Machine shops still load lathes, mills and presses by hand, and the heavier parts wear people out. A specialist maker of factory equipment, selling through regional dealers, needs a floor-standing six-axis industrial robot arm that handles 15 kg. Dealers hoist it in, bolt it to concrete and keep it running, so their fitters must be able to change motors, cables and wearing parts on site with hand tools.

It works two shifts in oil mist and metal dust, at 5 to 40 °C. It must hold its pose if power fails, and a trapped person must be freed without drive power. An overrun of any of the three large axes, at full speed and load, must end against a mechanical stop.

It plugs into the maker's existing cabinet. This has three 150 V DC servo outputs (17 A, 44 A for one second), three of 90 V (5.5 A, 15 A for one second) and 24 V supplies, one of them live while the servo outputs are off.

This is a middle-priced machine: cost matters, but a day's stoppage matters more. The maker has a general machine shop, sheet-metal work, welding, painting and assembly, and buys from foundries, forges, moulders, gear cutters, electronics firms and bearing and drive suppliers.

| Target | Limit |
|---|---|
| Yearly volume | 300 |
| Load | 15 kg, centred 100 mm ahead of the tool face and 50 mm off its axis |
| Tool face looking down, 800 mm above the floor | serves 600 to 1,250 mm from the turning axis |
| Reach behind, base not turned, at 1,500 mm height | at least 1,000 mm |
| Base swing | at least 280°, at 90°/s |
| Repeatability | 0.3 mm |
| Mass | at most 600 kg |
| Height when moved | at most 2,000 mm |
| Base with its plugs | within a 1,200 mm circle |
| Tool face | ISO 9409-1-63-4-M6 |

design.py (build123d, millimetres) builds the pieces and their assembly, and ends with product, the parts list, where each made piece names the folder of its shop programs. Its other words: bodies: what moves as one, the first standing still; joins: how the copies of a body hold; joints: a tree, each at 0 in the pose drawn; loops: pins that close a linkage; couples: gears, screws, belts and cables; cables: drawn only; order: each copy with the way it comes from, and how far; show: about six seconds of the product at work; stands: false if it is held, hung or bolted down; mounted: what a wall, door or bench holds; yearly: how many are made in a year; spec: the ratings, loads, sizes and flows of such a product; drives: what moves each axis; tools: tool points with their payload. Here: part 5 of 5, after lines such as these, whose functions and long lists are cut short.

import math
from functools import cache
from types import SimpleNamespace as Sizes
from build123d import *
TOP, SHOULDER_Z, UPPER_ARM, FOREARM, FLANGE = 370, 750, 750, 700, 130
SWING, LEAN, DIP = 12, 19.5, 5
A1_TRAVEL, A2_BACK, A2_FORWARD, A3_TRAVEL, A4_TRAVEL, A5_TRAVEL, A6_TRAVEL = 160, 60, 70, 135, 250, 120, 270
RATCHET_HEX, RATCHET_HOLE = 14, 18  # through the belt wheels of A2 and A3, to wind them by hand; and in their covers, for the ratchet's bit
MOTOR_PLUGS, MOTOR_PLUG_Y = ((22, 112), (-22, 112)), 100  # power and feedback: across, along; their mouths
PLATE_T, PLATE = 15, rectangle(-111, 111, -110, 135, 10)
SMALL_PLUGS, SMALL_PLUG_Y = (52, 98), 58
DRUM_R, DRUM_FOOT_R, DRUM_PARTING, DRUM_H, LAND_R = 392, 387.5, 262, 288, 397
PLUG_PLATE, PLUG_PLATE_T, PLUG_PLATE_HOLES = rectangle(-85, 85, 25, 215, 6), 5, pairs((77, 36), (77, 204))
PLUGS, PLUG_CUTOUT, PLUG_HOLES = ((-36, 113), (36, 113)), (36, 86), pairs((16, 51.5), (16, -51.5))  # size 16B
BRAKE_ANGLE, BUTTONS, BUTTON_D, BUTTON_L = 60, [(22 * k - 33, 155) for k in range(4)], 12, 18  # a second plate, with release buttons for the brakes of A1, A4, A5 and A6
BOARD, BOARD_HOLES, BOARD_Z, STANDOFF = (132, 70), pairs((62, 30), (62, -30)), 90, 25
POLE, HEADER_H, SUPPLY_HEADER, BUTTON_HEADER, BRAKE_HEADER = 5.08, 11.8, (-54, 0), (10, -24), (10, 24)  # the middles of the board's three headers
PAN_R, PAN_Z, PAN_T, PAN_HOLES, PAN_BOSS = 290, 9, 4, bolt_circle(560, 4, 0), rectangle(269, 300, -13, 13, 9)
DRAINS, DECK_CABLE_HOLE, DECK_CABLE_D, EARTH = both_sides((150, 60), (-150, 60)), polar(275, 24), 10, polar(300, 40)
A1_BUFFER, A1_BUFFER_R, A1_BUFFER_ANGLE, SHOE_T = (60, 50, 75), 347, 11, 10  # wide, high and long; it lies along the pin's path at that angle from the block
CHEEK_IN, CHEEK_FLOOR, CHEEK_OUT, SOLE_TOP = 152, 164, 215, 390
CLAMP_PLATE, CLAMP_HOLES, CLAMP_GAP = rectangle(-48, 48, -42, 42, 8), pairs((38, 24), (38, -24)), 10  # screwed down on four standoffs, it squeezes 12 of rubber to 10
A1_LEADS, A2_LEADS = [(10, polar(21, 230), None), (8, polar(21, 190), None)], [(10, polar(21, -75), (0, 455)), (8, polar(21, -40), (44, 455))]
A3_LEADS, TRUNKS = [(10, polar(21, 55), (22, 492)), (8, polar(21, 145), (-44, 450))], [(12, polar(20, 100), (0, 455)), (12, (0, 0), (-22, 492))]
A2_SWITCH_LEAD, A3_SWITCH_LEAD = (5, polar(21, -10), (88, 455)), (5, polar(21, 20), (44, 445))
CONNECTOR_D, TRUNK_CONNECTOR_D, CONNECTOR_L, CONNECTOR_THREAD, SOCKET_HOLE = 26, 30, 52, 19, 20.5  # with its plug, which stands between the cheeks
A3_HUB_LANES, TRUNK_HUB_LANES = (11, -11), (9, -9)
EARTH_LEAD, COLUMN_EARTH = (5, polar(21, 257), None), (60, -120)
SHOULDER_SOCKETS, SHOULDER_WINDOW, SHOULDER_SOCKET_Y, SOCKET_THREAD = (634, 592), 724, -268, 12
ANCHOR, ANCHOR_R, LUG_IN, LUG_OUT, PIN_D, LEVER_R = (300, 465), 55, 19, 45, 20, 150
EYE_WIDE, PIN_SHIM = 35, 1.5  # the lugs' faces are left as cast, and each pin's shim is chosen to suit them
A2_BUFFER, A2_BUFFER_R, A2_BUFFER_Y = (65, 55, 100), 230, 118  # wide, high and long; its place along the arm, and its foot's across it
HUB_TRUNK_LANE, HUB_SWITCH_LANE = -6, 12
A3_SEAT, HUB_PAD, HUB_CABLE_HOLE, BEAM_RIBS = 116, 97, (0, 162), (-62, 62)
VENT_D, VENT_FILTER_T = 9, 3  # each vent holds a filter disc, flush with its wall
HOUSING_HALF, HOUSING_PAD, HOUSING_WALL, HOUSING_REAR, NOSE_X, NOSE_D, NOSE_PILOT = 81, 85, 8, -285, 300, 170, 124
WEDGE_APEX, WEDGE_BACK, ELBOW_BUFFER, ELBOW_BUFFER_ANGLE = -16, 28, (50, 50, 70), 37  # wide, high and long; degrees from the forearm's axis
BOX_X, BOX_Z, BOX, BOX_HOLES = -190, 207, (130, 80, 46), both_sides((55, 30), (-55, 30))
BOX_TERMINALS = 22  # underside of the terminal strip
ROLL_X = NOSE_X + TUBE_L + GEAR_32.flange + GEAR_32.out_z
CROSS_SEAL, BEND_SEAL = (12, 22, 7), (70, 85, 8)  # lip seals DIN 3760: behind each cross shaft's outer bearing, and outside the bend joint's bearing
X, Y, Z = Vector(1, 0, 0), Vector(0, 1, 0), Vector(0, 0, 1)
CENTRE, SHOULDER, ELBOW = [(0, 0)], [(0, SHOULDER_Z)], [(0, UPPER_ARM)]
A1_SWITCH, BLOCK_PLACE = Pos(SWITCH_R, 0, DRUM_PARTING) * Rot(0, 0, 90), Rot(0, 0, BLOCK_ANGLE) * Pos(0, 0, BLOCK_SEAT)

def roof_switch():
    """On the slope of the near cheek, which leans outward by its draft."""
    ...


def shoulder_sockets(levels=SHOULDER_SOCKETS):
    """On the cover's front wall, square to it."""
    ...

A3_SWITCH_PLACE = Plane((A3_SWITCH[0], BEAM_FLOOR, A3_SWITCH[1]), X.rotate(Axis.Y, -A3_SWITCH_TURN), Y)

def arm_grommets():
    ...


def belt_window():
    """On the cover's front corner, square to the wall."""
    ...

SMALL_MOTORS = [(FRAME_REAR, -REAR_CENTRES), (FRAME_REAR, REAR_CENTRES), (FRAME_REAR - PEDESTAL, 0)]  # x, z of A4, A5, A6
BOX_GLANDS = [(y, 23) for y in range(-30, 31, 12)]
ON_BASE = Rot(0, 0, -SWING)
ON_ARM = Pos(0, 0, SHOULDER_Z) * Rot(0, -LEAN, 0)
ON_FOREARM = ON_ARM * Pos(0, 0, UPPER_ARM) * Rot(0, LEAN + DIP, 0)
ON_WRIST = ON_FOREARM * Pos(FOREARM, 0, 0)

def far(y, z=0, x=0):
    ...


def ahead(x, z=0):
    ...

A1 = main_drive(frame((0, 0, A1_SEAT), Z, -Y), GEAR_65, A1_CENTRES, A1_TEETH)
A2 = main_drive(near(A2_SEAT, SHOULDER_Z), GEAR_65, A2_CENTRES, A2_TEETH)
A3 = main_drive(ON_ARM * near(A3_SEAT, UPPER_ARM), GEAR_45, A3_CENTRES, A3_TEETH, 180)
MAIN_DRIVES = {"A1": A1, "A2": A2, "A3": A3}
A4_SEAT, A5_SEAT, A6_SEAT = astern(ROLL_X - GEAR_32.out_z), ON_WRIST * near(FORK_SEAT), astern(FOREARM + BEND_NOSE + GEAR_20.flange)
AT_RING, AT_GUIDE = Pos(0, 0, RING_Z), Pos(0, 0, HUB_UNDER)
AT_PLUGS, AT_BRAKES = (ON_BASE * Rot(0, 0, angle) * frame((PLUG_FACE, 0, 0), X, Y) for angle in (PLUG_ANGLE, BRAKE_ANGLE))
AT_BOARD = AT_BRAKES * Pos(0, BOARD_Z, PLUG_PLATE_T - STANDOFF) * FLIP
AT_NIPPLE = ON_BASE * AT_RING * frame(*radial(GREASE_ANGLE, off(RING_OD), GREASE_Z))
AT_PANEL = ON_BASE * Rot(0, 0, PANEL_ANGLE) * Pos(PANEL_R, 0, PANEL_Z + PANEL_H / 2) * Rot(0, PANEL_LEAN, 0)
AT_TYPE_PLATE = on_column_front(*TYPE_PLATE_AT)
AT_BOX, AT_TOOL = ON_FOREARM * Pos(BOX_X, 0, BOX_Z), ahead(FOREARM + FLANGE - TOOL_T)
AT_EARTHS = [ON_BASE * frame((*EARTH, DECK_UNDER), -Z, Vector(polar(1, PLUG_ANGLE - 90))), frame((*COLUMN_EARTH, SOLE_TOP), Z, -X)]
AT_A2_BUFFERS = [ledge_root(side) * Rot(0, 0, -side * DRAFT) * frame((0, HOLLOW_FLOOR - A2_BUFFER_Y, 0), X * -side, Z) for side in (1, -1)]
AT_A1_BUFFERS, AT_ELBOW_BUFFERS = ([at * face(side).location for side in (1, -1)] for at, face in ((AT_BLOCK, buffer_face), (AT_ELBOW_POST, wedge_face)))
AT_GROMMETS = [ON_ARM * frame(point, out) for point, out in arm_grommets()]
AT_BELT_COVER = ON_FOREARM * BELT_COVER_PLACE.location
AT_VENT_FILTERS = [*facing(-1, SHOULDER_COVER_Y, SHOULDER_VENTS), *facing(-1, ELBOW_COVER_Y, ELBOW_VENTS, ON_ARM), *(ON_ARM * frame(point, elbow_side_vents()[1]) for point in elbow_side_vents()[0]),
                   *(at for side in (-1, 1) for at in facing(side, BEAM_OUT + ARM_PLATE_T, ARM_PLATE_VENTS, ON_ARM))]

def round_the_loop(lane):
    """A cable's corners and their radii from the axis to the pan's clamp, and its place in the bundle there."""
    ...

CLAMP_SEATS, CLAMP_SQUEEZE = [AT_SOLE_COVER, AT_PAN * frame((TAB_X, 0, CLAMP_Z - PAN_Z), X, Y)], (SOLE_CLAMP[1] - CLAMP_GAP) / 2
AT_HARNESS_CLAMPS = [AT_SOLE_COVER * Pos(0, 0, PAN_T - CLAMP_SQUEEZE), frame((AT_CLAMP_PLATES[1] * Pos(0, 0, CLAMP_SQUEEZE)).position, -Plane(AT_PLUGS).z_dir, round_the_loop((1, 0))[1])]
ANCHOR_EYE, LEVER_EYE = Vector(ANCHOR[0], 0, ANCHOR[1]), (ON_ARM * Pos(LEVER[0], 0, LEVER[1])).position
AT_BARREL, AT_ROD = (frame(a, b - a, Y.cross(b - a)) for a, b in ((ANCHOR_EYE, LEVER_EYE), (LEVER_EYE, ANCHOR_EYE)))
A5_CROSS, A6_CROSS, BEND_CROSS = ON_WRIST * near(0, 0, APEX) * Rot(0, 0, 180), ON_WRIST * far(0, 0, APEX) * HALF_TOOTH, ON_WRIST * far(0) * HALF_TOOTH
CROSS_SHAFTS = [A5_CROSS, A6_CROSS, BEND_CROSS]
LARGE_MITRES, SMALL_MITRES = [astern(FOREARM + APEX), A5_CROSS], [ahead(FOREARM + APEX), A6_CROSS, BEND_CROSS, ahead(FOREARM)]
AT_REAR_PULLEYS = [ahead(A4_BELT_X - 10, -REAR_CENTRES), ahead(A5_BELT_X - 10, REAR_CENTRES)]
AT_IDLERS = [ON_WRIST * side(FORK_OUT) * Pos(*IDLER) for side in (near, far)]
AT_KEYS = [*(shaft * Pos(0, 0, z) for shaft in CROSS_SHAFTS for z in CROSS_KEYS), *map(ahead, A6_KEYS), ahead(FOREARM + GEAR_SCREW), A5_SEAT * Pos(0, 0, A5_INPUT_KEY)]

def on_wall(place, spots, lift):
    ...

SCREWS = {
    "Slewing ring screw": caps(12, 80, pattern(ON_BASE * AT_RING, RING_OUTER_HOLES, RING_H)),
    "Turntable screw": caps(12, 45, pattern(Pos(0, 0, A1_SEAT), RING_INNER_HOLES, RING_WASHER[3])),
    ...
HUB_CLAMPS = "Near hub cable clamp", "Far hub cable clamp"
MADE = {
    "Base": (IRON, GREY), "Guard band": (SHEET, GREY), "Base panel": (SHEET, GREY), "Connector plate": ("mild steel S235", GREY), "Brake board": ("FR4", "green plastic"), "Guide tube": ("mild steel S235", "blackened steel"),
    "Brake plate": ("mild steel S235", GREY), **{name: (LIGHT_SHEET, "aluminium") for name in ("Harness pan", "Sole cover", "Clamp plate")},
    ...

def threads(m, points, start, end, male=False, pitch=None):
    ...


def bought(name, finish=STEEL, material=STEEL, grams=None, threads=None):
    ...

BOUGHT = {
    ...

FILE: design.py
    "Vent filter": bought(f"sintered bronze filter disc {VENT_D} x {VENT_FILTER_T}, 10 micron", "#9a7440 paint", "brass C360", 1),
    "Ratchet plug": bought(f"rubber blanking plug {RATCHET_HOLE}, yellow", "#f2c81e rubber", "rubber EPDM"),
    **{name: bought(f"self-adhesive strip of closed-cell foam 15 x {thick}", "black rubber", "foam") for name, thick in (("A1 plate seal", 6), ("Plate seal", 3))},
    "Pin shim": bought(f"shim ring DIN 988 20 x 28 x {PIN_SHIM}"),
    "A2 buffer": bought("buffer block of solid polyurethane, 95 Shore A, {} x {} x {}".format(*A2_BUFFER), "black rubber", "TPU", 420),
    **{name: bought("buffer block of cellular polyurethane, 530 kg/m3, {} x {} x {}".format(*size), "black rubber", "TPU", grams) for name, size, grams in (("A1 buffer", A1_BUFFER, 120), ("Elbow buffer", ELBOW_BUFFER, 93))},
    "Turntable washer": {"bought": "ISO7089 M12", "finish": "blackened steel"}, "Column washer": {"bought": "ISO7089 M16", "finish": "blackened steel"},  # both 300 HV
    "Plate washer": {"bought": "ISO7089 M10", "finish": "blackened steel"}, "Motor washer": {"bought": "ISO7089 M5", "finish": "blackened steel"},
    "Brake release button": bought("push button 12, momentary, 1 normally open contact, 24 V DC 2 A, IP 65, with guard collar", "black plastic", "PA6", 8, threads(BUTTON_D, CENTRE, 0, -BUTTON_L, True, 0.75)),
    "Button nut": bought("panel nut M12 x 0.75", "chrome", "brass C360", threads=threads(BUTTON_D, CENTRE, 0, 2.5, pitch=0.75)),
    "Earth lug": bought("crimp ring terminal M6, 6 mm2", "zinc steel", "copper"), "Flange cap": bought("rubber-cased end cap 25 x 7", "black rubber", "rubber NBR"),
    "Eye bolt": bought("eye bolt DIN 580 M20", "zinc steel", grams=450, threads=threads(20, CENTRE, 0, -30, True)),
    "A1 reference switch": bought("inductive proximity switch 24 V, for steel only, range 10, block 48 x 26", "dark grey plastic", "PBT-GF30", 70),
    "A2 reference switch": bought("inductive proximity switch 24 V, for steel only, range 12 from its side, bar 100 x 42", "#8a8880 plastic", "PBT-GF30", 140),
    "A3 reference switch": bought("inductive proximity switch 24 V, for steel only, range 12, flush 80 x 56", "#3a2c26 plastic", "PBT-GF30", 120),
    **{name: bought(f"heavy-duty connector size 16B, {poles} and earth, with bulkhead housing and top-entry hood", "#8b8c86 paint", "aluminium A380", 450)
       for name, poles in (("Power plug", "modules with 6 poles 70 A and 12 poles 16 A 500 V"), ("Signal plug", "72 poles 10 A 250 V"))},
    **{name: bought(f"angled feed-through connector with a keyed plug on each side, {poles}, M20 x 1.5", "#b9b4a4 plastic", "PA6", 30, threads(20, CENTRE, 0, -SOCKET_THREAD, True, 1.5))
       for name, poles in (("Power socket", "6 poles and earth, 25 A"), ("Feedback socket", "12 poles, 2 A"))},
    **{name: bought(f"{size} panel connector with its keyed plug, {poles}, M20 x 1.5", "chrome", "brass C360", 130, threads(20, CENTRE, 0, -CONNECTOR_THREAD, True, 1.5))
       for name, size, poles in (("Power connector", "M23", "6 poles and earth, 25 A"), ("Signal connector", "M23", "12 poles, 2 A"), ("Trunk connector", "M27", "26 poles, 8 A"))},
    **{name: bought("gland lock nut M20 x 1.5", "chrome", "brass C360", 9, threads(20, CENTRE, 0, 5, pitch=1.5)) for name in ("Socket nut", "Connector nut")},
    "Junction box": bought("die-cast junction box 130 x 80 x 46 with terminals, six cable glands and a keyed socket for each trunk", "#9a9a94 paint", "aluminium A380", 520),
    **{name: bought(f"slit rubber grommet {size}", "black rubber", "rubber EPDM") for name, size in (("Power grommet", "28 x 10"), ("Feedback grommet", "28 x 8"), ("Deck grommet", "10 x 5"))},
    **{name: bought("radial shaft seal {} x {} x {}, for 0.5 bar".format(*size), "black rubber", "rubber NBR") for name, size in (("Shaft seal", (20, 30, 7)), ("Cross shaft seal", CROSS_SEAL), ("Bend seal", BEND_SEAL))},
    "Gear spacer": bought("ground spacer ring 12 x 15 x 4"), "Bearing shim": bought("shim ring DIN 988 17 x 24 x 1"), "End washer": bought("large washer ISO 7093 5.3 x 15 x 1.2", "blackened steel"),
    "Roll housing O-ring": {"bought": "ORING 56x2"}, "Cartridge O-ring": {"bought": "ORING 52x2"}, "Standoff": {"bought": f"STANDOFF M3x{STANDOFF}"},
    "Clamp standoff": {"bought": f"STANDOFF M5x{PAN_T + CLAMP_GAP}"}, "Column dowel": {"bought": "ISO2338 12x30"}, "Frame dowel": {"bought": "ISO2338 10x24"},
    **{name: {"bought": kind.bought, "finish": "blackened steel"} for name, kind in SCREWS.items()},
}


def named(*names):
    """Copies: "Pin" is the first, or all of a kind of screw; "Pin 2 3" are those numbers."""
    found = []
    for name in names:
        stem = name.rstrip("0123456789 ")
        numbers = name[len(stem):].split() or range(1, len(SCREWS[stem].places) + 1 if stem in SCREWS else 2)
        found += [name] if name[0] == "@" else [f"{stem}-{k}" for k in numbers]
    return found


def listed(vector):
    return [round(v, 4) + 0.0 for v in vector]


def spot(place, *point):
    return listed((place * Pos(*point or (0, 0, 0))).position)


def way(place, side=1):
    return listed(Plane(place).z_dir * side)


def put(names, direction=None, travel=None, **more):
    return {"put": named(*names.split(", ")), **({"from": listed(direction), "travel": travel} if travel else {}), **more}


def drive_in(*names, travel=None):
    """Steps for screws, one for each way that they come from."""
    steps = []
    for name in names:
        kind, ways = SCREWS[name.rstrip("0123456789 ")], {}
        for copy in named(name):
            ways.setdefault(tuple(way(kind.places[int(copy.rsplit("-", 1)[1]) - 1])), []).append(copy)
        steps += [{"put": copies, "from": list(direction), "travel": travel or kind.length + 2} for direction, copies in ways.items()]
    return steps


def group(name, *steps):
    return {"group": name, "steps": list(steps)}


def reducer_of(axis):
    return f"{axis} reducer case, {axis} reducer output, {axis} wave generator"


def rings(name, k=1):
    return f"{name} inner ring {k}, {name} outer ring {k}"


def main_motor_of(k):
    return [f"Main motor {part} {k}" for part in ("front shell", "magnet ring", "rear shell", "brake and encoder")]


def four(k):
    return " ".join(str(4 * k - j) for j in range(4))


def every(name, count):
    return " ".join([name, *map(str, range(1, count + 1))])


def washers_of(k):
    return f"Plate washer {four(k)}"


def buffer_order(name, places):
    return [put(f"{name} {k}", way(at), 20) for k, at in enumerate(places, 1)]


def key_order(*numbers):
    return [put(f"Shaft key {k}", Plane(AT_KEYS[k - 1]).x_dir, 10) for k in numbers]


def clamp_order(k):
    out = way(CLAMP_SEATS[k - 1])
    return [put(f"Sole cable clamp {k}", out, 20), put(f"Clamp plate {k}", out, 20), *drive_in(f"Clamp screw {four(k)}")]


def main_drive_order(k, axis):
    d = MAIN_DRIVES[axis]
    out = Vector(way(d.seat))
    return [put(f"{axis} belt wheel", out, 200), *drive_in(f"{axis} wheel screw"),
            group(f"{axis} motor", put(", ".join([*main_motor_of(k), f"Main motor armature {k}"])), put(f"Main motor pulley {k}", -out, 70), *drive_in(f"Main pulley set screw {k}", travel=110),
                  put(f"Motor plate {k}", -out, 80), *drive_in(f"{axis} motor screw")),
            put(f"@{axis} motor", out, 300), put(f"{axis} belt", in_place="wound"), put(washers_of(k), out, 10), *drive_in(f"{axis} plate screw")]


def cross_shaft_order(k, housing, gear, screw, *more):
    """The inner bearing is pressed into the empty housing; a tube through that backs its inner ring while the shaft with its gear is pressed in."""
    out = Vector(way(CROSS_SHAFTS[k - 1]))
    return [group(f"geared shaft {k}", put(f"Cross shaft {k}"), *key_order(2 * k - 1), put(gear, -out, 40), *drive_in(screw)),
            group(f"cross shaft {k}", put(housing), put(rings("Wrist bearing", 2 * k), -out, 30), put(f"@geared shaft {k}", -out, 90),
                  put(f"Cross shaft seal {k}", out, 40), put(rings("Wrist bearing", 2 * k + 1), out, 30), *key_order(2 * k), *more)]


def wrist_motor_of(k):
    return f"Wrist motor stator {k}, Wrist motor brake and encoder {k}, Wrist motor armature {k}"


FORWARD, UPWARD, OUTWARD, TO_BRAKES = (Vector(way(at)) for at in (ahead(0), ON_FOREARM, AT_PLUGS, AT_BRAKES))
# Each belt is endless and is slipped over its wheels
# Belts, motors and the board are changed under their covers; the arm's own cables stay where they are
# The A1 belt: the harness is unplugged at both cheeks and at the A1 motor, and its earth lug unscrewed. The sole's cover and the motor with its plate come off, and the belt passes over the loose ends
# The harness is built and tested on the bench, with its plugs on. It goes in through the connector plate's window, and is clamped with A1 and A3 at mid travel
# The A1 gear set is run round slowly before its case and output screws are tightened, and so centres itself on the slewing ring
# Fluid grease NLGI 00 fills two fifths of the mitre gears' rooms, 75 cm3 in the wrist housing and 80 in the bend housing; it is changed by the plugs. The slewing ring is greased by its nipple
# Those rooms turn over, and so have no vent: 40 K raise them by 0.2 bar, which their lip seals hold. Plugs, and the faces and screws of the A5 and A6 reducers on the bend housing, get sealant
ORDER = [
    put("Base"), put("Guide tube", Z, 220),
    group("buffer block", put("Buffer block"), *buffer_order("A1 buffer", AT_A1_BUFFERS), *buffer_order("Buffer shoe", AT_A1_BUFFERS)), put("@buffer block", Z, 60), *drive_in("Buffer block screw"),
    put("Deck grommet", Z, 30), put("Earth lug", -Z, 20), *drive_in("Earth screw 1"), put("A1 reference switch", Z, 60), *drive_in("A1 switch screw"),
    group("connector plate", put("Connector plate"), put("Power plug, Signal plug", OUTWARD, 30), *drive_in("Plug screw", travel=80)), put("@connector plate", OUTWARD, 80), *drive_in("Connector plate screw"),
    group("brake plate", put("Brake plate"), put("Standoff 1 2 3 4", TO_BRAKES, 30), put("Brake release button 1 2 3 4", TO_BRAKES, 30), put("Button nut 1 2 3 4", -TO_BRAKES, 20), put("Brake board", -TO_BRAKES, 30), *drive_in("Board screw")),
    put("@brake plate", TO_BRAKES, 80), *drive_in("Brake plate screw"), put("Base panel", Plane(AT_PANEL).x_dir, 40), *drive_in("Panel screw"),
    put("Slewing ring outer race, Slewing ring inner race", Z, 200), *drive_in("Slewing ring screw"), put("Grease nipple", way(AT_NIPPLE), 170), put("Guard band", Z, 150), *drive_in("Band screw"),
    group("turntable", put("Turntable"), put("A1 homing cam", -Z, 60), *drive_in("A1 cam screw")),
    put("@turntable", Z, 200), put(every("Turntable washer", 12), Z, 100), *drive_in("Turntable screw"), put(reducer_of("A1"), Z, 220), *drive_in("A1 case screw", "A1 output screw"), *main_drive_order(1, "A1"),
    group("harness pan", put("Harness pan"), put(f"Clamp standoff {four(2)}", -OUTWARD, 20), *clamp_order(2)), put("@harness pan", -Z, 120), *drive_in("Pan screw"),
    put("Stop pin", Z, 150), put("Stop block", Z, 60), *drive_in("Stop block screw"), put("Column dowel 1 2", Z, 40),
    group("column", put("Column"), put("Blanking plug 2", way(AT_TYPE_PLATE), 20), put("Earth lug 2", Z, 20), *drive_in("Earth screw 2"),
          put("Power connector 1, Signal connector 1 2", Y, 30), put("Power connector 2, Signal connector 3 4, Trunk connector 1 2", -Y, 30), put("Connector nut 1 2 3", -Y, 20), put("Connector nut 4 5 6 7 8", Y, 20),
          put("Eye bolt 1 2 3 4", Z, 40), put("A2 reference switch", way(roof_switch()), 30), *drive_in("A2 switch screw"), put("Type plate", way(AT_TYPE_PLATE), 20)),
    put("@column", Z, 300), put("A1 plate seal", Z, 40), *(step for name in ("Column washer", "Column screw") for step in (put(f"{name} 1 2", Z, 620), put(f"{name} 3 4", path=[[0, 0, 70], [-100, 0, 0], [0, 0, 550]]), put(f"{name} 5 6 7 8", path=[[0, 0, 56], [-120, 0, 0]]))),
    group("sole cover", put("Sole cover"), put(f"Clamp standoff {four(1)}", -Z, 20)), put("@sole cover", Z, 600), *drive_in("Sole cover screw"), *clamp_order(1),

    group("upper arm", put("Upper arm"), put("A3 reference switch", Y, 80), put("A2 homing cam", -Y, 20), *drive_in("A3 switch screw", "A2 cam screw"), put(HUB_CLAMPS[0], -Y, 70), put(HUB_CLAMPS[1], Y, 70),
          put("Power grommet, Feedback grommet", way(AT_GROMMETS[0]), 30), put("Arm plate 1", -Y, 30), put("Arm plate 2", Y, 30), put("Vent filter 9 10", -Y, 10), put("Vent filter 11 12", Y, 10), *drive_in("Arm plate screw with thread lock"),
          put("Balancer barrel, Balancer rod", way(AT_ROD), 100), put("Pin shim 2", Y, 120), put("Balancer pin 2", Y, 200), put("Pin washer 2", -Y, 120), *drive_in("Pin screw 2", travel=120)),
    put("@upper arm", (0.6, 0, 0.8), 900), put(reducer_of("A2"), -Y, 200), *drive_in("A2 case screw"), *drive_in("A2 output screw", travel=360), *buffer_order("A2 buffer", AT_A2_BUFFERS),
    put(rings("A2 bearing"), Y, 120), put("Shoulder trunnion", Y, 120), *drive_in("Shoulder trunnion screw"), put("Pin shim 1", Y, 30), put("Balancer pin 1", Y, 200), put("Pin washer 1", -Y, 30), *drive_in("Pin screw 1"), *main_drive_order(2, "A2"), put("Plate seal 1", -Y, 20),
    group("forearm housing", put("Forearm housing"), put("A3 homing cam", Y, 20), *drive_in("A3 cam screw"), put("Box cable clamp", UPWARD, 20),
          put("Frame dowel 1 2", -FORWARD, 30), put("Junction box", UPWARD, 30), *drive_in("Box screw")),
    put("@forearm housing", Z, 700), put(reducer_of("A3"), -Y, 180), *drive_in("A3 case screw"), *drive_in("A3 output screw", travel=330),
    put(rings("A3 bearing"), Y, 170), put("Elbow trunnion", Y, 170), *drive_in("Elbow trunnion screw"), *main_drive_order(3, "A3"), put("Plate seal 2", -Y, 20),
    put("Forearm tube", FORWARD, 40), *drive_in("Forearm tube screw"),
    group("elbow stop", put("Elbow stop post"), *buffer_order("Elbow buffer", AT_ELBOW_BUFFERS)), put("@elbow stop", Y, 30), *drive_in("Elbow post screw"),
    put("Shaft guard", -FORWARD, 600), put(rings("A4 shaft bearing"), -FORWARD, 30),
    group("A4 reducer", put(reducer_of("A4")), put("A4 drive shaft", -FORWARD, 40), *drive_in("A4 shaft set screw 1")),
    put("@A4 reducer", FORWARD, 700), *drive_in("A4 case screw"), put("A4 shaft pulley", -FORWARD, 50), *drive_in("A4 shaft set screw 2"), put(rings("A5 shaft bearing"), -FORWARD, 30),
    group("A6 shaft", put("A6 drive shaft"), put("A6 steady band", -FORWARD, 470)),
    group("inner shafts", put("A5 drive shaft"), put("A5 steady band", -FORWARD, 450), put("Needle bearing", FORWARD, 20), put("@A6 shaft", -FORWARD, 960)), put("@inner shafts", FORWARD, 800),
    group("roll housing", put("Roll housing"), put("Shaft seal", -FORWARD, 60), put("Roll housing O-ring", FORWARD, 30), *drive_in("Roll housing plug")),
    put("@roll housing", FORWARD, 250), *drive_in("A4 output screw"), put("Snap ring", FORWARD, 100), put(rings("A5 shaft bearing", 2), FORWARD, 100),
    put("Tube key 1 2", Y, 10), put("A5 driving mitre gear", FORWARD, 100), *drive_in("Large gear set screw 1"), *key_order(8), put("A6 mitre gear 1", FORWARD, 50), *drive_in("Small gear set screw 1"),
    put("A5 shaft pulley", -FORWARD, 50), *drive_in("Pulley set screw 5"), put(rings("Wrist bearing", 10), -FORWARD, 30), *key_order(7), put("Shaft coupling", -FORWARD, 40), *drive_in("Pulley set screw 6"),
    group("wrist housing", put("Wrist housing"), put(rings("Wrist bearing"), -FORWARD, 130)), put("@wrist housing", FORWARD, 130), *drive_in("Wrist housing screw"),
    *cross_shaft_order(1, "Bearing cartridge 1", "A5 driven mitre gear", "Large gear set screw 2", put("Cartridge O-ring 1", Y, 60)), put("@cross shaft 1", -Y, 80),
    *cross_shaft_order(2, "Bearing cartridge 2", "A6 mitre gear 2", "Small gear set screw 2", put("Cartridge O-ring 2", -Y, 60)), put("@cross shaft 2", Y, 80), *drive_in("Cartridge screw"),
    group("bend housing", put("Bend housing"), put(rings("Wrist bearing", 8), FORWARD, 60), put("Flange shaft", FORWARD, 90), put(rings("Wrist bearing", 9), FORWARD, 40),
          put("Gear spacer", path=[listed(FORWARD * -31), [0, 60, 0]]), put("Shaft key 9", path=[[0, 10, 0], listed(FORWARD * -10), [0, 60, 0]])),
    # The A5 input's bearings go on at the bench, each with the shaft's other end on the anvil; the unit's output face then pushes the inner one's outer ring home
    group("A5 reducer", put(reducer_of("A5")), put(rings("Wrist bearing", 12), -Y, 30), put(rings("Wrist bearing", 11), Y, 20), *key_order(10)),
    put("@bend housing", FORWARD, 160), put("@A5 reducer", -Y, 70), *drive_in("A5 case screw", "A5 output screw"),
    put("A6 mitre gear 4", path=[listed(FORWARD * -27), [0, 100, 0]]), *drive_in("Small gear set screw 4"), put(rings("A5 bearing"), Y, 60), put("Bend seal", Y, 50),
    *cross_shaft_order(3, "Wrist trunnion", "A6 mitre gear 3", "Small gear set screw 3"), put("@cross shaft 3", Y, 80), *drive_in("Wrist trunnion screw"),
    put("Bearing shim", FORWARD, 40), put(reducer_of("A6"), FORWARD, 40), *drive_in("A6 case screw"), put("End washer", FORWARD, 10), *drive_in("End screw"), put("Tool flange", FORWARD, 50), *drive_in("A6 output screw"), put("Flange cap", FORWARD, 20),
    put("Wrist pulley 1 2", -Y, 30), put("Wrist pulley 3 4", Y, 30), *drive_in("Pulley set screw 1 2 3 4"), put("Wrist belt 1 2", in_place="wound"),
    *(step for k, out in ((1, -Y), (2, Y)) for step in (group(f"idler {k}", put(f"Idler hub {k}"), put(rings("Idler", k), out, 20)), put(f"@idler {k}", out, 30))), *drive_in("Idler screw"), *drive_in("Grease plug", travel=80), put("Mastering plug", Y, 20),
    *(step for k, out in ((1, -Y), (2, Y)) for step in (group(f"wrist cover {k}", put(f"Wrist cover {k}"), put(f"Wrist gasket {k}", -out, 10)), put(f"@wrist cover {k}", out, 40))), *drive_in("Wrist cover screw"),
    put("Motor frame", -FORWARD, 130), *drive_in("Frame screw"), put("Rear belt 1 2", in_place="wound"),  # each is held open through its window while its motor goes in
    *(group(f"wrist motor {k}", put(wrist_motor_of(k)), put(f"Wrist motor pulley {k}", FORWARD, 50), *drive_in(f"Motor pulley set screw {k}")) for k in (1, 2)),
    put("@wrist motor 1", -FORWARD, 120), put("@wrist motor 2", -FORWARD, 120), put(wrist_motor_of(3), -FORWARD, 60), put(f"Motor washer {four(1)} {four(2)}", -FORWARD, 10),
    *drive_in("A4 motor screw", "A5 motor screw", "A6 motor screw", "Motor pulley set screw 3"), put("Rear belt cover", way(AT_BELT_COVER), 20), *drive_in("Belt cover screw"), put("Cable guard", UPWARD, 120), *drive_in("Guard screw with thread lock"),
    put("Column cover", Y, 30), *drive_in("Column cover screw"),
    group("shoulder cover", put("Shoulder cover"), put("Feedback socket, Power socket, Window plug", shoulder_sockets()[0].z_dir, 20), put("Socket nut 1 2", -shoulder_sockets()[0].z_dir, 20), put("Vent filter 1 2, Ratchet plug 1", -Y, 20)), put("@shoulder cover", -Y, 330), put("Toothed washer 1 2 3 4 5 6", -Y, 10), *drive_in("Shoulder cover screw"),
    group("elbow belt cover", put("Elbow belt cover"), put("Vent filter 3 4 5, Ratchet plug 2", -Y, 20), put("Vent filter 6 7 8", way(AT_VENT_FILTERS[5]), 10)), put("@elbow belt cover", -Y, 320), put("Blanking plug", way(on_wall(ON_ARM, [belt_window()], 0)[0]), 20), put("Elbow cable cover", Y, 100), *drive_in("Elbow cover screw"),
]

BODIES = {
    "base": ["Base"],
    "column": ["Turntable", "Slewing ring inner race", "Turntable screw", every("Turntable washer", 12), every("Column washer", 8), "Stop block", "Stop pin", "Stop block screw", "Column dowel 1 2", "Column", "Column screw", "Type plate", "Eye bolt 1 2 3 4", "A2 buffer 1 2", "A1 homing cam", "A1 cam screw", washers_of(1), washers_of(2),
               "A2 reference switch", "A2 switch screw", *(f"{axis} {part}" for axis in ("A1", "A2") for part in ("reducer case", "case screw", "belt", "motor screw", "plate screw")), *main_motor_of("1 2"), "Motor plate 1 2",
               "Shoulder cover", "Toothed washer 1 2 3 4 5 6", "Shoulder cover screw", "Vent filter 1 2", "Ratchet plug 1", "A1 plate seal", "Plate seal 1", "Feedback socket", "Power socket", "Window plug", "Socket nut 1 2", "Earth lug 2", "Earth screw 2", "Blanking plug 2",
               "Power connector 1 2", "Signal connector 1 2 3 4", "Trunk connector 1 2", every("Connector nut", 8),
               "Sole cover", "Sole cover screw", f"Clamp standoff {four(1)}", "Sole cable clamp 1", "Clamp plate 1", f"Clamp screw {four(1)}", "Shoulder trunnion", "Shoulder trunnion screw", "A2 bearing inner ring", "Column cover", "Column cover screw", "Balancer pin 1", "Pin shim 1", "Pin washer 1", "Pin screw 1"],
    "upper arm": ["Upper arm", "A2 reducer output", "A2 output screw", "A2 bearing outer ring", "A2 homing cam", "A2 cam screw", *HUB_CLAMPS, washers_of(3), "Balancer pin 2", "Pin shim 2", "Pin washer 2", "Pin screw 2", "Blanking plug", "Arm plate 1 2", "Arm plate screw with thread lock", "Power grommet", "Feedback grommet", "A3 reference switch", "A3 switch screw",
                  "A3 reducer case", "A3 case screw", "A3 belt", "A3 motor screw", "A3 plate screw", *main_motor_of(3), "Motor plate 3", "Elbow belt cover", "Elbow cable cover", "Elbow cover screw", "Vent filter 3 4 5 6 7 8 9 10 11 12", "Ratchet plug 2", "Plate seal 2",
                  "Elbow trunnion", "Elbow trunnion screw", "A3 bearing inner ring"],
    "forearm": ["Forearm housing", "A3 reducer output", "A3 output screw", "A3 bearing outer ring", "Elbow stop post", "Elbow buffer 1 2", "Elbow post screw", "A3 homing cam", "A3 cam screw", "Box cable clamp", "Junction box", "Box screw", "Frame dowel 1 2", "Motor frame", "Frame screw", "Cable guard", "Guard screw with thread lock",
                "Wrist motor stator 1 2 3", "Wrist motor brake and encoder 1 2 3", "A4 motor screw", "A5 motor screw", "A6 motor screw", "Rear belt 1 2", "A4 shaft bearing outer ring", "Forearm tube", "Forearm tube screw", "A4 reducer case", "A4 case screw",
                f"Motor washer {four(1)} {four(2)}", "Rear belt cover", "Belt cover screw", "Shaft guard"],
    "wrist": ["Roll housing", "A4 reducer output", "A4 output screw", "Shaft seal", "Roll housing O-ring", "Roll housing plug", "A5 shaft bearing outer ring 2", "Wrist housing", "Wrist housing screw", "Bearing cartridge 1 2", "Cartridge O-ring 1 2",
              "Cartridge screw", "Wrist bearing outer ring 1 2 3 4 5 6 7 12", "Wrist belt 1 2", "Wrist cover 1 2", "Wrist cover screw", "A5 reducer case", "A5 case screw", "Wrist trunnion", "Wrist trunnion screw", "A5 bearing inner ring",
              "Idler hub 1 2", "Idler inner ring 1 2", "Idler screw", "Grease plug 1 2", "Cross shaft seal 1 2 3", "Wrist gasket 1 2", "Mastering plug"],
    "bend": ["Bend housing", "A5 reducer output", "A5 output screw", "A5 bearing outer ring", "Wrist bearing outer ring 8 9 11", "A6 reducer case", "A6 case screw", "Grease plug 3 4", "Bend seal", "Bearing shim"],
    "flange": ["Tool flange", "A6 reducer output", "A6 output screw", "Flange cap"],
    "balancer barrel": ["Balancer barrel"], "balancer rod": ["Balancer rod"],
    **{f"{axis} input": [f"{axis} wave generator", f"{axis} belt wheel", f"{axis} wheel screw"] for axis in MAIN_DRIVES},
    **{f"{axis} armature": [f"Main motor armature {k}", f"Main motor pulley {k}", f"Main pulley set screw {k}"] for k, axis in enumerate(MAIN_DRIVES, 1)},
    **{f"{axis} armature": [f"Wrist motor armature {k}", f"Wrist motor pulley {k}", f"Motor pulley set screw {k}"] for k, axis in enumerate(("A4", "A5"), 1)},
    "A4 shaft": ["A4 drive shaft", "A4 wave generator", "A4 shaft pulley", "A4 shaft set screw", "A4 shaft bearing inner ring", "A5 shaft bearing outer ring 1"],
    "A5 shaft": ["A5 drive shaft", "A5 steady band", "Tube key 1 2", "A5 shaft pulley", "Pulley set screw 5", "Wrist bearing outer ring 10", "A5 shaft bearing inner ring 1 2", "Snap ring", "Needle bearing", "A5 driving mitre gear", "Large gear set screw 1"],
    "A6 shaft": ["A6 drive shaft", "A6 steady band", "Shaft key 7 8", "Shaft coupling", "Pulley set screw 6", "Motor pulley set screw 3", "Wrist motor armature 3", "Wrist bearing inner ring 1 10", "A6 mitre gear 1", "Small gear set screw 1"],
    "A5 cross shaft": ["Cross shaft 1", "Shaft key 1 2", "Wrist bearing inner ring 2 3", "A5 driven mitre gear", "Large gear set screw 2", "Wrist pulley 1", "Pulley set screw 1"],
    "A5 input": ["A5 wave generator", "Shaft key 10", "Wrist bearing inner ring 11 12", "Wrist pulley 2", "Pulley set screw 2"],
    "A6 cross shaft": ["Cross shaft 2", "Shaft key 3 4", "Wrist bearing inner ring 4 5", "A6 mitre gear 2", "Small gear set screw 2", "Wrist pulley 3", "Pulley set screw 3"],
    "A6 bend shaft": ["Cross shaft 3", "Shaft key 5 6", "Wrist bearing inner ring 6 7", "A6 mitre gear 3", "Small gear set screw 3", "Wrist pulley 4", "Pulley set screw 4"],
    "A6 input": ["Flange shaft", "Shaft key 9", "Wrist bearing inner ring 8 9", "A6 mitre gear 4", "Small gear set screw 4", "Gear spacer", "A6 wave generator", "End washer", "End screw"],
    "A5 idler": ["Idler outer ring 1"], "A6 idler": ["Idler outer ring 2"],
}
PRESSED = [
    ("Guide tube", "Base"), ("Standoff 1 2 3 4", "Brake plate"), (f"Clamp standoff {four(1)}", "Sole cover"), (f"Clamp standoff {four(2)}", "Harness pan"),
    ("Flange cap", "Tool flange"), ("Column dowel 1 2", "Turntable"), ("Frame dowel 1 2", "Forearm housing"), ("A2 bearing inner ring", "Shoulder trunnion"), ("A3 bearing inner ring", "Elbow trunnion"),
    ("A5 bearing inner ring", "Wrist trunnion"), ("A5 bearing outer ring, Bend seal", "Bend housing"), ("A4 shaft bearing inner ring", "A4 drive shaft"), ("A4 shaft bearing outer ring", "Forearm housing"),
    ("A5 shaft bearing inner ring 1 2", "A5 drive shaft"), ("A5 shaft bearing outer ring 1", "A4 shaft pulley"), ("A5 shaft bearing outer ring 2", "Roll housing"), ("Needle bearing", "A5 drive shaft"), ("Shaft seal", "Roll housing"),
    ("Wrist bearing inner ring 1 10", "A6 drive shaft"), ("Wrist bearing outer ring 1", "Wrist housing"), ("Wrist bearing outer ring 10", "A5 shaft pulley"), ("Wrist bearing inner ring 8 9", "Flange shaft"), ("Wrist bearing outer ring 8 9 11", "Bend housing"),
    *((f"Wrist bearing inner ring {2 * k} {2 * k + 1}, Shaft key {2 * k - 1} {2 * k}", f"Cross shaft {k}") for k in (1, 2, 3)),
    ("Wrist bearing outer ring 2 3, Cross shaft seal 1", "Bearing cartridge 1"), ("Wrist bearing outer ring 4 5, Cross shaft seal 2", "Bearing cartridge 2"), ("Wrist bearing outer ring 6 7, Cross shaft seal 3", "Wrist trunnion"),
    ("Wrist bearing inner ring 11 12, Shaft key 10", "A5 wave generator"), ("Wrist bearing outer ring 12", "A5 reducer case"), ("Shaft key 7 8", "A6 drive shaft"), ("Shaft key 9", "Flange shaft"), ("Tube key 1 2", "A5 drive shaft"),
    *((f"Idler inner ring {k}", f"Idler hub {k}") for k in (1, 2)),
    ("Vent filter 1 2, Ratchet plug 1", "Shoulder cover"), ("Vent filter 3 4 5 6 7 8, Ratchet plug 2", "Elbow belt cover"), ("Vent filter 9 10", "Arm plate 1"), ("Vent filter 11 12", "Arm plate 2"),
    ("Blanking plug 1", "Elbow belt cover"), ("Blanking plug 2", "Column"), ("Window plug", "Shoulder cover"), ("Mastering plug", "Wrist housing"), *((name, "Upper arm") for name in HUB_CLAMPS), ("Box cable clamp", "Forearm housing"),
]
GLUED = [("A1 plate seal", "Motor plate 1"), ("Plate seal 1", "Motor plate 2"), ("Plate seal 2", "Motor plate 3"), ("Type plate", "Column"), ("Wrist gasket 1", "Wrist cover 1"), ("Wrist gasket 2", "Wrist cover 2"), ("A2 bearing outer ring", "Upper arm"), ("A3 bearing outer ring", "Forearm housing"), ("Shaft guard", "Forearm housing"),
         ("Elbow buffer 1 2", "Elbow stop post"), ("A1 buffer 1 2", "Buffer block"), ("A2 buffer 1 2", "Column"), *((f"Buffer shoe {k}", f"A1 buffer {k}") for k in (1, 2))]
SNAPPED = [("Power grommet, Feedback grommet", "Upper arm"), ("Deck grommet", "Base"), ("Snap ring, A5 steady band", "A5 drive shaft"), ("A6 steady band", "A6 drive shaft")]


def hinge(name, on_body, moves, place, limits=None):
    return {"name": name, "type": "hinge", "on": on_body, "moves": moves, "at": spot(place), "axis": way(place), **({"range": limits} if limits else {})}


def couple(follows, drive, follower, driver, **how):
    return {"follows": follows, "drive": drive, "between": named(follower, driver), **how}


def geared(axis, follows, ratio):
    return couple(follows, axis, f"{axis} wave generator", f"{axis} reducer output", ratio=ratio, unit=True)


def drive(axis, fixed, moving, rated, peak, speed, **more):
    return {"joint": axis, "by": named(fixed, moving), "rated": rated, "peak": peak, "speed": speed, "brake": True, **more}


def cable(d, *legs, finish="black rubber"):
    """A cable round corners; each leg is a body, its place, and corners there. It bends at four diameters, unless a corner gives its radius."""
    corners = [(body, (place * Pos(*point[:3])).position, (*point, 4 * d)[3]) for body, place, *points in legs for point in points]
    runs = [b - a for (_, a, _), (_, b, _) in zip(corners, corners[1:])]
    through = [(*corners[0][:2], runs[0])]
    for (body, point, radius), come, go in zip(corners[1:], runs, runs[1:]):
        reach = radius * math.tan(math.radians(come.get_angle(go)) / 2)
        through += [(body, point - come.normalized() * reach, come), (body, point + go.normalized() * reach, go)] if reach > 1 else [(body, point, go)]
    return {"d": d, "finish": finish, "through": [[body, listed(point), listed(run.normalized())] for body, point, run in [*through, (*corners[-1][:2], runs[-1])]]}


STILL, PLUG_BACK, EARTH_GREEN = Location(), PLUG_PLATE_T - 15, "#9ab52a rubber"
PINS = {"A1": [(0, 98), (8, 98)], "A2": [(0, 84), (0, 84)], "A3": [(-6, 112), (4, 126)], "wrist": [(4, 126), (-4, 112)]}  # across and up, in the power plug and in the signal plug


def from_plug(plug, across, high, lane, top):
    """From a base plug through the pan's clamp, round the loop, and up the guide tube to the sole's clamp, in its lane."""
    x, (a, b) = PLUGS[plug][0] + across, lane
    return (("base", AT_PLUGS, (x, high, PLUG_BACK), (x, high, PLUG_BACK - 40)), ("base", AT_HARNESS_CLAMPS[1], (a, b, -40), (a, b, 0)), ("base", STILL, *round_the_loop(lane)[0][::-1]),
            ("column", STILL, (a, b, SOLE_TOP), (a, b, top)))


def to_header(x, y, *before):
    return "base", AT_BOARD, *before, (x, y, HEADER_H + 30 + 20 * len(before)), (x, y, HEADER_H)


def to_motor(body, d, k):
    x, z = MOTOR_PLUGS[k]
    return body, d.motor, (x, MOTOR_PLUG_Y + 48, z), (x, MOTOR_PLUG_Y, z)


def to_cheek(plug, pin, lead, side):
    """From a base plug to the lead's own plug on a cheek."""
    d, lane, (x, z) = lead
    return cable(d, *from_plug(plug, *pin, lane, z), ("column", STILL, (x, side * 80, z), (x, side * (CHEEK_IN - CONNECTOR_L), z)))


def from_near_cheek(lead, y):
    d, _, (x, z) = lead
    return "column", STILL, (x, -CHEEK_IN - CONNECTOR_THREAD, z), (x, y, z)


def from_far_cheek(lead, a, b):
    """Up the far cheek's pocket into the hollow trunnion, where it twists."""
    (d, _, (x, z)), y = lead, CHEEK_OUT - 8
    return "column", STILL, (x, CHEEK_IN + CONNECTOR_THREAD, z), (x, y, z, min(4 * d, 35)), (a, y, SHOULDER_Z + b), (a, CHEEK_IN - 12, SHOULDER_Z + b)


def to_wrist_motor(k, plug, gland, lane):
    x, z = SMALL_MOTORS[k]
    y, high = BOX_GLANDS[gland]
    start, end = BOX_X - BOX[0] / 2 - 10, x - SMALL_PLUGS[plug]
    down = [(lane, SMALL_PLUG_Y + 4, z + 75), (end, SMALL_PLUG_Y, z + 35)] if lane != end else []
    return cable(7, ("forearm", ON_FOREARM, (start, y, BOX_Z + high), (start - 25, y, BOX_Z + high), (lane, SMALL_PLUG_Y + 4 * bool(down), BOX_Z + high), *down, (end, SMALL_PLUG_Y, z + 9)))


def shoulder_cable(k, loop):
    """In a loop long enough to draw the shoulder cover off, to its socket there; and on in a loop outside to the A2 motor."""
    lead, socket, y, top, back = A2_LEADS[k], shoulder_sockets()[1 - k].location, -225 + 20 * k, 770 - 30 * k, 98 - 14 * k
    inside = cable(lead[0], from_near_cheek(lead, y), ("column", STILL, (215, y, 500), (215, y, top)), ("column", socket, (0, SHOULDER_SOCKETS[1 - k] - top, -back), (0, 0, -back), (0, 0, -SOCKET_THREAD)))
    return to_cheek(k, PINS["A2"][k], lead, -1), inside, cable(lead[0], ("column", socket, (34, 0, 13), (58, 0, 13)), ("column", STILL, *loop), to_motor("column", A2, k), finish="#5a4a3c rubber")


def elbow_cable(k):
    """Across the hub into the near beam, out by a grommet, and in a loop to the A3 motor."""
    lead, x, (point, _) = A3_LEADS[k], A3_HUB_LANES[k], arm_grommets()[k]
    return to_cheek(k, PINS["A3"][k], lead, 1), cable(
        lead[0], from_far_cheek(lead, 3 * x, 30),
        ("upper arm", ON_ARM, (x * 2.5, 90, 35), (x * 2.5, -38, 35), (x, -38, HUB_CABLE_HOLE[1]), (x, -131, HUB_CABLE_HOLE[1]), (x, -131, point.Z), (-80, -131, point.Z), (-110, point.Y, point.Z),
         (-195 - 12 * k, point.Y - 2, point.Z), (-150, -290, point.Z - 10)), to_motor("upper arm", A3, k))


def wrist_trunk(k):
    """Up the far beam and through the elbow's trunnion to the junction box. 1.1 m are free between the clamps in hub and forearm, which makes 125 degrees a metre at either end of A3's travel."""
    lead, x = TRUNKS[k], TRUNK_HUB_LANES[k]
    return to_cheek(k, PINS["wrist"][k], lead, 1), cable(
        lead[0], from_far_cheek(lead, 2 * x, -24),
        ("upper arm", ON_ARM, (x, 70, -10), (x, 0, -10), (x, 0, HUB_CABLE_HOLE[1] + HUB_TRUNK_LANE), (x, 132, HUB_CABLE_HOLE[1] + HUB_TRUNK_LANE), (x, 132, 480), (x, 178, 600), (x, 178, UPPER_ARM), (x, HOUSING_PAD + 15, UPPER_ARM)),
        ("forearm", ON_FOREARM, (0, 40, -x), (BOX_X - x, 30, 70 - x), (BOX_X - x, 0, 140), (BOX_X - x, 0, BOX_Z + BOX_TERMINALS)))


# Supplies, all from the cabinet, by the power plug and the signal plug:
#   A1 to A3: an amplifier each, 150 V DC, 17 A and 44 A for a second, on pins of 70 A and 4 mm2, and in the A2 power socket on two pins of 25 A a pole; A4 to A6: 90 V DC, 5.5 A and 15 A, on pins of 16 A and 1 mm2.
#   Brakes: 24 V, 3.5 A in all, switched by the cabinet's brake contactor; by a lead to the brake board (a fuse; a diode and a suppressor for each coil), and back to the plug, where each pair joins its motor's power cable.
#   The six pairs from the board are drawn as one lead
#   Brake release: a second 24 V, 1 A, by the same lead; the cabinet's key switch turns it on only while the amplifiers are off. Each button opens one brake, for as long as it is held.
#   Earth: 6 mm2 from the power plug to a bare spot on the base and to one on the column; a core in each power cable to its motor's frame, and so to upper arm and forearm. The cabinet fuses each amplifier.
#   Encoders 5 V, 0.2 A each, and tachogenerators: a shielded feedback cable for each motor, with the pair of its thermal protector, to the axis cards.
#   A1 to A3 home on their reference switches: 24 V, 20 mA each, to three inputs. On or off tells the side of mid travel, so each axis seeks toward its cam's edge, and then takes its encoder's next index.
#   A4 to A6 have absolute encoders, which keep their place without power; their zeros are set once, by the mastering holes.
#   The wrist's three power and three feedback cables run in two trunks as far as the junction box. All cables that pass a joint are torsion cables, for 180 degrees a metre.
#   The power trunk's connector has the armatures on pins 1 to 12, two a pole, the brakes on 13 to 18, and earth on 26.
#   That of the feedback trunk is keyed otherwise, and has eight pins for each motor (clock, data, tachogenerator, protector) and the encoders' 5 V on 25 and 26; the shields end on its shell.
#   The stop buttons of cabinet and pendant drop the contactors of amplifiers and brakes together, and the springs close all six brakes.
CABLES = [
    *(cable(d, *from_plug(k, *PINS["A1"][k], lane, TOP + PLATE_T + MOTOR_PLUGS[k][1]), to_motor("column", A1, k)) for k, (d, lane, _) in enumerate(A1_LEADS)),
    *shoulder_cable(0, [(175, -385, 530), (85, -414, 649)]),
    *shoulder_cable(1, [(175, -395, 565), (70, -428, 672)]),
    *elbow_cable(0), *elbow_cable(1), *wrist_trunk(0), *wrist_trunk(1),
    *(to_wrist_motor(k, plug, gland, lane) for k, plug, gland, lane in ((0, 0, 5, -375), (1, 0, 4, -400), (0, 1, 3, -423), (1, 1, 2, -446), (2, 0, 1, -468), (2, 1, 0, -491))),
    cable(5, ("base", AT_PLUGS, (PLUGS[1][0] + 14, 139, PLUG_BACK), (PLUGS[1][0] + 14, 139, -50)), ("base", ON_BASE, (*DECK_CABLE_HOLE, 150), (*DECK_CABLE_HOLE, DRUM_PARTING + 13)), ("base", ON_BASE * A1_SWITCH, (50, 0, 13), (24, 0, 13))),
    to_cheek(1, (-12, 92), A2_SWITCH_LEAD, -1), to_cheek(1, (-12, 124), A3_SWITCH_LEAD, 1),
    cable(A2_SWITCH_LEAD[0], from_near_cheek(A2_SWITCH_LEAD, -192), ("column", STILL, (160, -186, 520), (160, -186, 770)), ("column", roof_switch(), (0, 0, -60), (0, 0, 0))),
    cable(A3_SWITCH_LEAD[0], from_far_cheek(A3_SWITCH_LEAD, 48, 4),
          ("upper arm", ON_ARM, (50, 60, 20), (40, 45, 70), (0, 45, 110), (0, 45, HUB_CABLE_HOLE[1] + HUB_SWITCH_LANE), (0, 116, HUB_CABLE_HOLE[1] + HUB_SWITCH_LANE), (30, 116, 300), (40, 130, 520)),
          ("upper arm", ON_ARM * A3_SWITCH_PLACE.location, (0, 0, 32), (0, 0, 6))),
    *(cable(d, ("base", AT_PLUGS, (PLUGS[0][0] + x, 146, PLUG_BACK), (PLUGS[0][0] + x, 146, -70)), to_header(*header, (-75, -60, 62))) for d, x, header in ((5, 0, SUPPLY_HEADER), (7, -9, BRAKE_HEADER))),
    *(cable(3, ("base", AT_BRAKES, (x, y, PLUG_PLATE_T - BUTTON_L), (x, y, -64)), to_header(BUTTON_HEADER[0] + POLE * (2 * k - 3), BUTTON_HEADER[1])) for k, (x, y) in enumerate(BUTTONS)),
    cable(EARTH_LEAD[0], ("base", AT_PLUGS, (PLUGS[0][0] + 12, 153, PLUG_BACK), (PLUGS[0][0] + 12, 153, -45)), ("base", AT_EARTHS[0], (45, 0, 3.2), (19, 0, 3.2)), finish=EARTH_GREEN),
    cable(EARTH_LEAD[0], *from_plug(0, 11, 76, EARTH_LEAD[1], 440), ("column", AT_EARTHS[1], (65, 0, 3.2), (19, 0, 3.2)), finish=EARTH_GREEN),
]
STRAIGHT = -90 - LEAN - DIP  # A3, with the forearm in line with the upper arm
product = {
    "name": "Six-axis industrial robot arm",
    "yearly": 300,
    "pieces": {**{name: {"folder": name.lower().replace(" ", "_"), "material": material, "finish": finish} for name, (material, finish) in MADE.items()}, **BOUGHT},
    "bodies": {body: named(*names) for body, names in BODIES.items()},
    "joins": [[copy, *named(seat_of), how] for how, held in (("press", PRESSED), ("glue", GLUED), ("snap", SNAPPED)) for names, seat_of in held for copy in named(*names.split(", "))],
    # The controller holds these ranges. About a degree further A1, A2 and A3 meet their buffers; four further, the tool flange meets the wrist housing's nose; A4 and A6 have no stop
    "joints": [
        hinge("A1", "base", "column", AT_RING, [-A1_TRAVEL - SWING, A1_TRAVEL - SWING]),
        hinge("A2", "column", "upper arm", far(0, SHOULDER_Z), [LEAN - A2_BACK, LEAN + A2_FORWARD]),
        hinge("A3", "upper arm", "forearm", ON_FOREARM * far(0), [STRAIGHT - A3_TRAVEL, STRAIGHT + A3_TRAVEL]),
        hinge("A4", "forearm", "wrist", ahead(ROLL_X), [-A4_TRAVEL, A4_TRAVEL]),
        hinge("A5", "wrist", "bend", ON_WRIST * far(0), [-A5_TRAVEL, A5_TRAVEL]),
        hinge("A6", "bend", "flange", AT_TOOL, [-A6_TRAVEL, A6_TRAVEL]),
        *(hinge(f"{axis} {part}", body, f"{axis} {part}", at) for (axis, d), body in zip(MAIN_DRIVES.items(), ("column", "column", "upper arm")) for part, at in (("input", d.seat), ("armature", d.motor))),
        *(hinge(name, body, name, at) for name, body, at in (
            ("A4 shaft", "forearm", ahead(0)), ("A4 armature", "forearm", AT_REAR_PULLEYS[0]), ("A5 armature", "forearm", AT_REAR_PULLEYS[1]), ("A5 shaft", "wrist", LARGE_MITRES[0]), ("A6 shaft", "wrist", SMALL_MITRES[0]),
            ("A5 cross shaft", "wrist", A5_CROSS), ("A5 input", "wrist", A5_SEAT), ("A6 cross shaft", "wrist", A6_CROSS), ("A6 bend shaft", "bend", BEND_CROSS), ("A6 input", "bend", SMALL_MITRES[3]),
            ("A5 idler", "wrist", AT_IDLERS[0]), ("A6 idler", "wrist", AT_IDLERS[1]))),
        hinge("balancer swing", "column", "balancer barrel", far(0, ANCHOR[1], ANCHOR[0])),  # the loop leads it, through about 42 degrees
        {"name": "balancer stroke", "type": "slide", "on": "balancer barrel", "moves": "balancer rod", "at": spot(AT_BARREL, 0, 0, 220), "axis": way(AT_BARREL), "range": [-16, 134]},
    ],
    "loops": [{"between": ["balancer rod", "upper arm"], "at": listed(LEVER_EYE), "axis": [0, 1, 0]}],
    "couples": [
        *(c for k, axis in enumerate(MAIN_DRIVES, 1) for c in (geared(axis, f"{axis} input", 100), couple(f"{axis} armature", f"{axis} input", f"Main motor pulley {k}", f"{axis} belt wheel", belt=f"{axis} belt-1"))),
        geared("A4", "A4 shaft", -100), couple("A4 armature", "A4 shaft", "Wrist motor pulley 1", "A4 shaft pulley", belt="Rear belt-1"),
        geared("A5", "A5 input", 100), couple("A5 cross shaft", "A5 input", "Wrist pulley 1", "Wrist pulley 2", belt="Wrist belt-1"),
        couple("A5 shaft", "A5 cross shaft", "A5 driving mitre gear", "A5 driven mitre gear", ratio=-1), couple("A5 armature", "A5 shaft", "Wrist motor pulley 2", "A5 shaft pulley", belt="Rear belt-2"),
        geared("A6", "A6 input", -80), couple("A6 bend shaft", "A6 input", "A6 mitre gear 3", "A6 mitre gear 4", ratio=-1),
        couple("A6 cross shaft", "A6 bend shaft", "Wrist pulley 3", "Wrist pulley 4", belt="Wrist belt-2"), couple("A6 shaft", "A6 cross shaft", "A6 mitre gear 1", "A6 mitre gear 2", ratio=-1),
        *(couple(f"{axis} idler", f"{axis} cross shaft", f"Idler outer ring {k}", f"Wrist pulley {2 * k - 1}", belt=f"Wrist belt-{k}", crossed=True) for k, axis in enumerate(("A5", "A6"), 1)),
    ],
    # Rated: the motor's torque through 160, 200, 160, 100, 100 and 80 at 70%, or the reducer's rating if that is less. Peak: the controller's limit
    # At full reach A2 needs its balancer to stay under its rating. The A6 motor turns with A5 as well as with A4, and "with" names only one
    "drives": [
        drive("A1", "Main motor front shell 1", "Main motor armature 1", 780, 1500, 110), drive("A2", "Main motor front shell 2", "Main motor armature 2", 980, 2500, 90),
        drive("A3", "Main motor front shell 3", "Main motor armature 3", 450, 700, 110), drive("A4", "Wrist motor stator 1", "Wrist motor armature 1", 85, 100, 180),
        drive("A5", "Wrist motor stator 2", "Wrist motor armature 2", 47, 100, 180, **{"with": "A4"}), drive("A6", "Wrist motor stator 3", "Wrist motor armature 3", 28, 50, 225, **{"with": "A4"}),
    ],
    "tools": [{"on": "Tool flange-1", "at": spot(ahead(FOREARM + FLANGE)), "payload_kg": 15}],
    "cables": CABLES,
    "order": ORDER,
    "show": [{"move": {"A1": 35, "A2": 55, "A3": -25, "A5": 55}, "seconds": 1.4}, {"move": {"A2": 25, "A3": -30, "A6": 90}, "seconds": 0.8},
             {"move": {"A1": -130, "A4": 90, "A5": -45}, "seconds": 1.8}, {"move": {"A2": 60, "A3": -45, "A4": 0, "A5": 70, "A6": -180}, "seconds": 1.2},
             {"move": dict.fromkeys(("A1", "A2", "A3", "A4", "A5", "A6"), 0), "seconds": 1.6}],
    "stands": False,
    "mounted": ["Base-1"],
    "spec": {"grams": 450000, "watts": 4000, "mates": [["Tool flange-1", "PCD 63"]]},  # the mass is an estimate
}
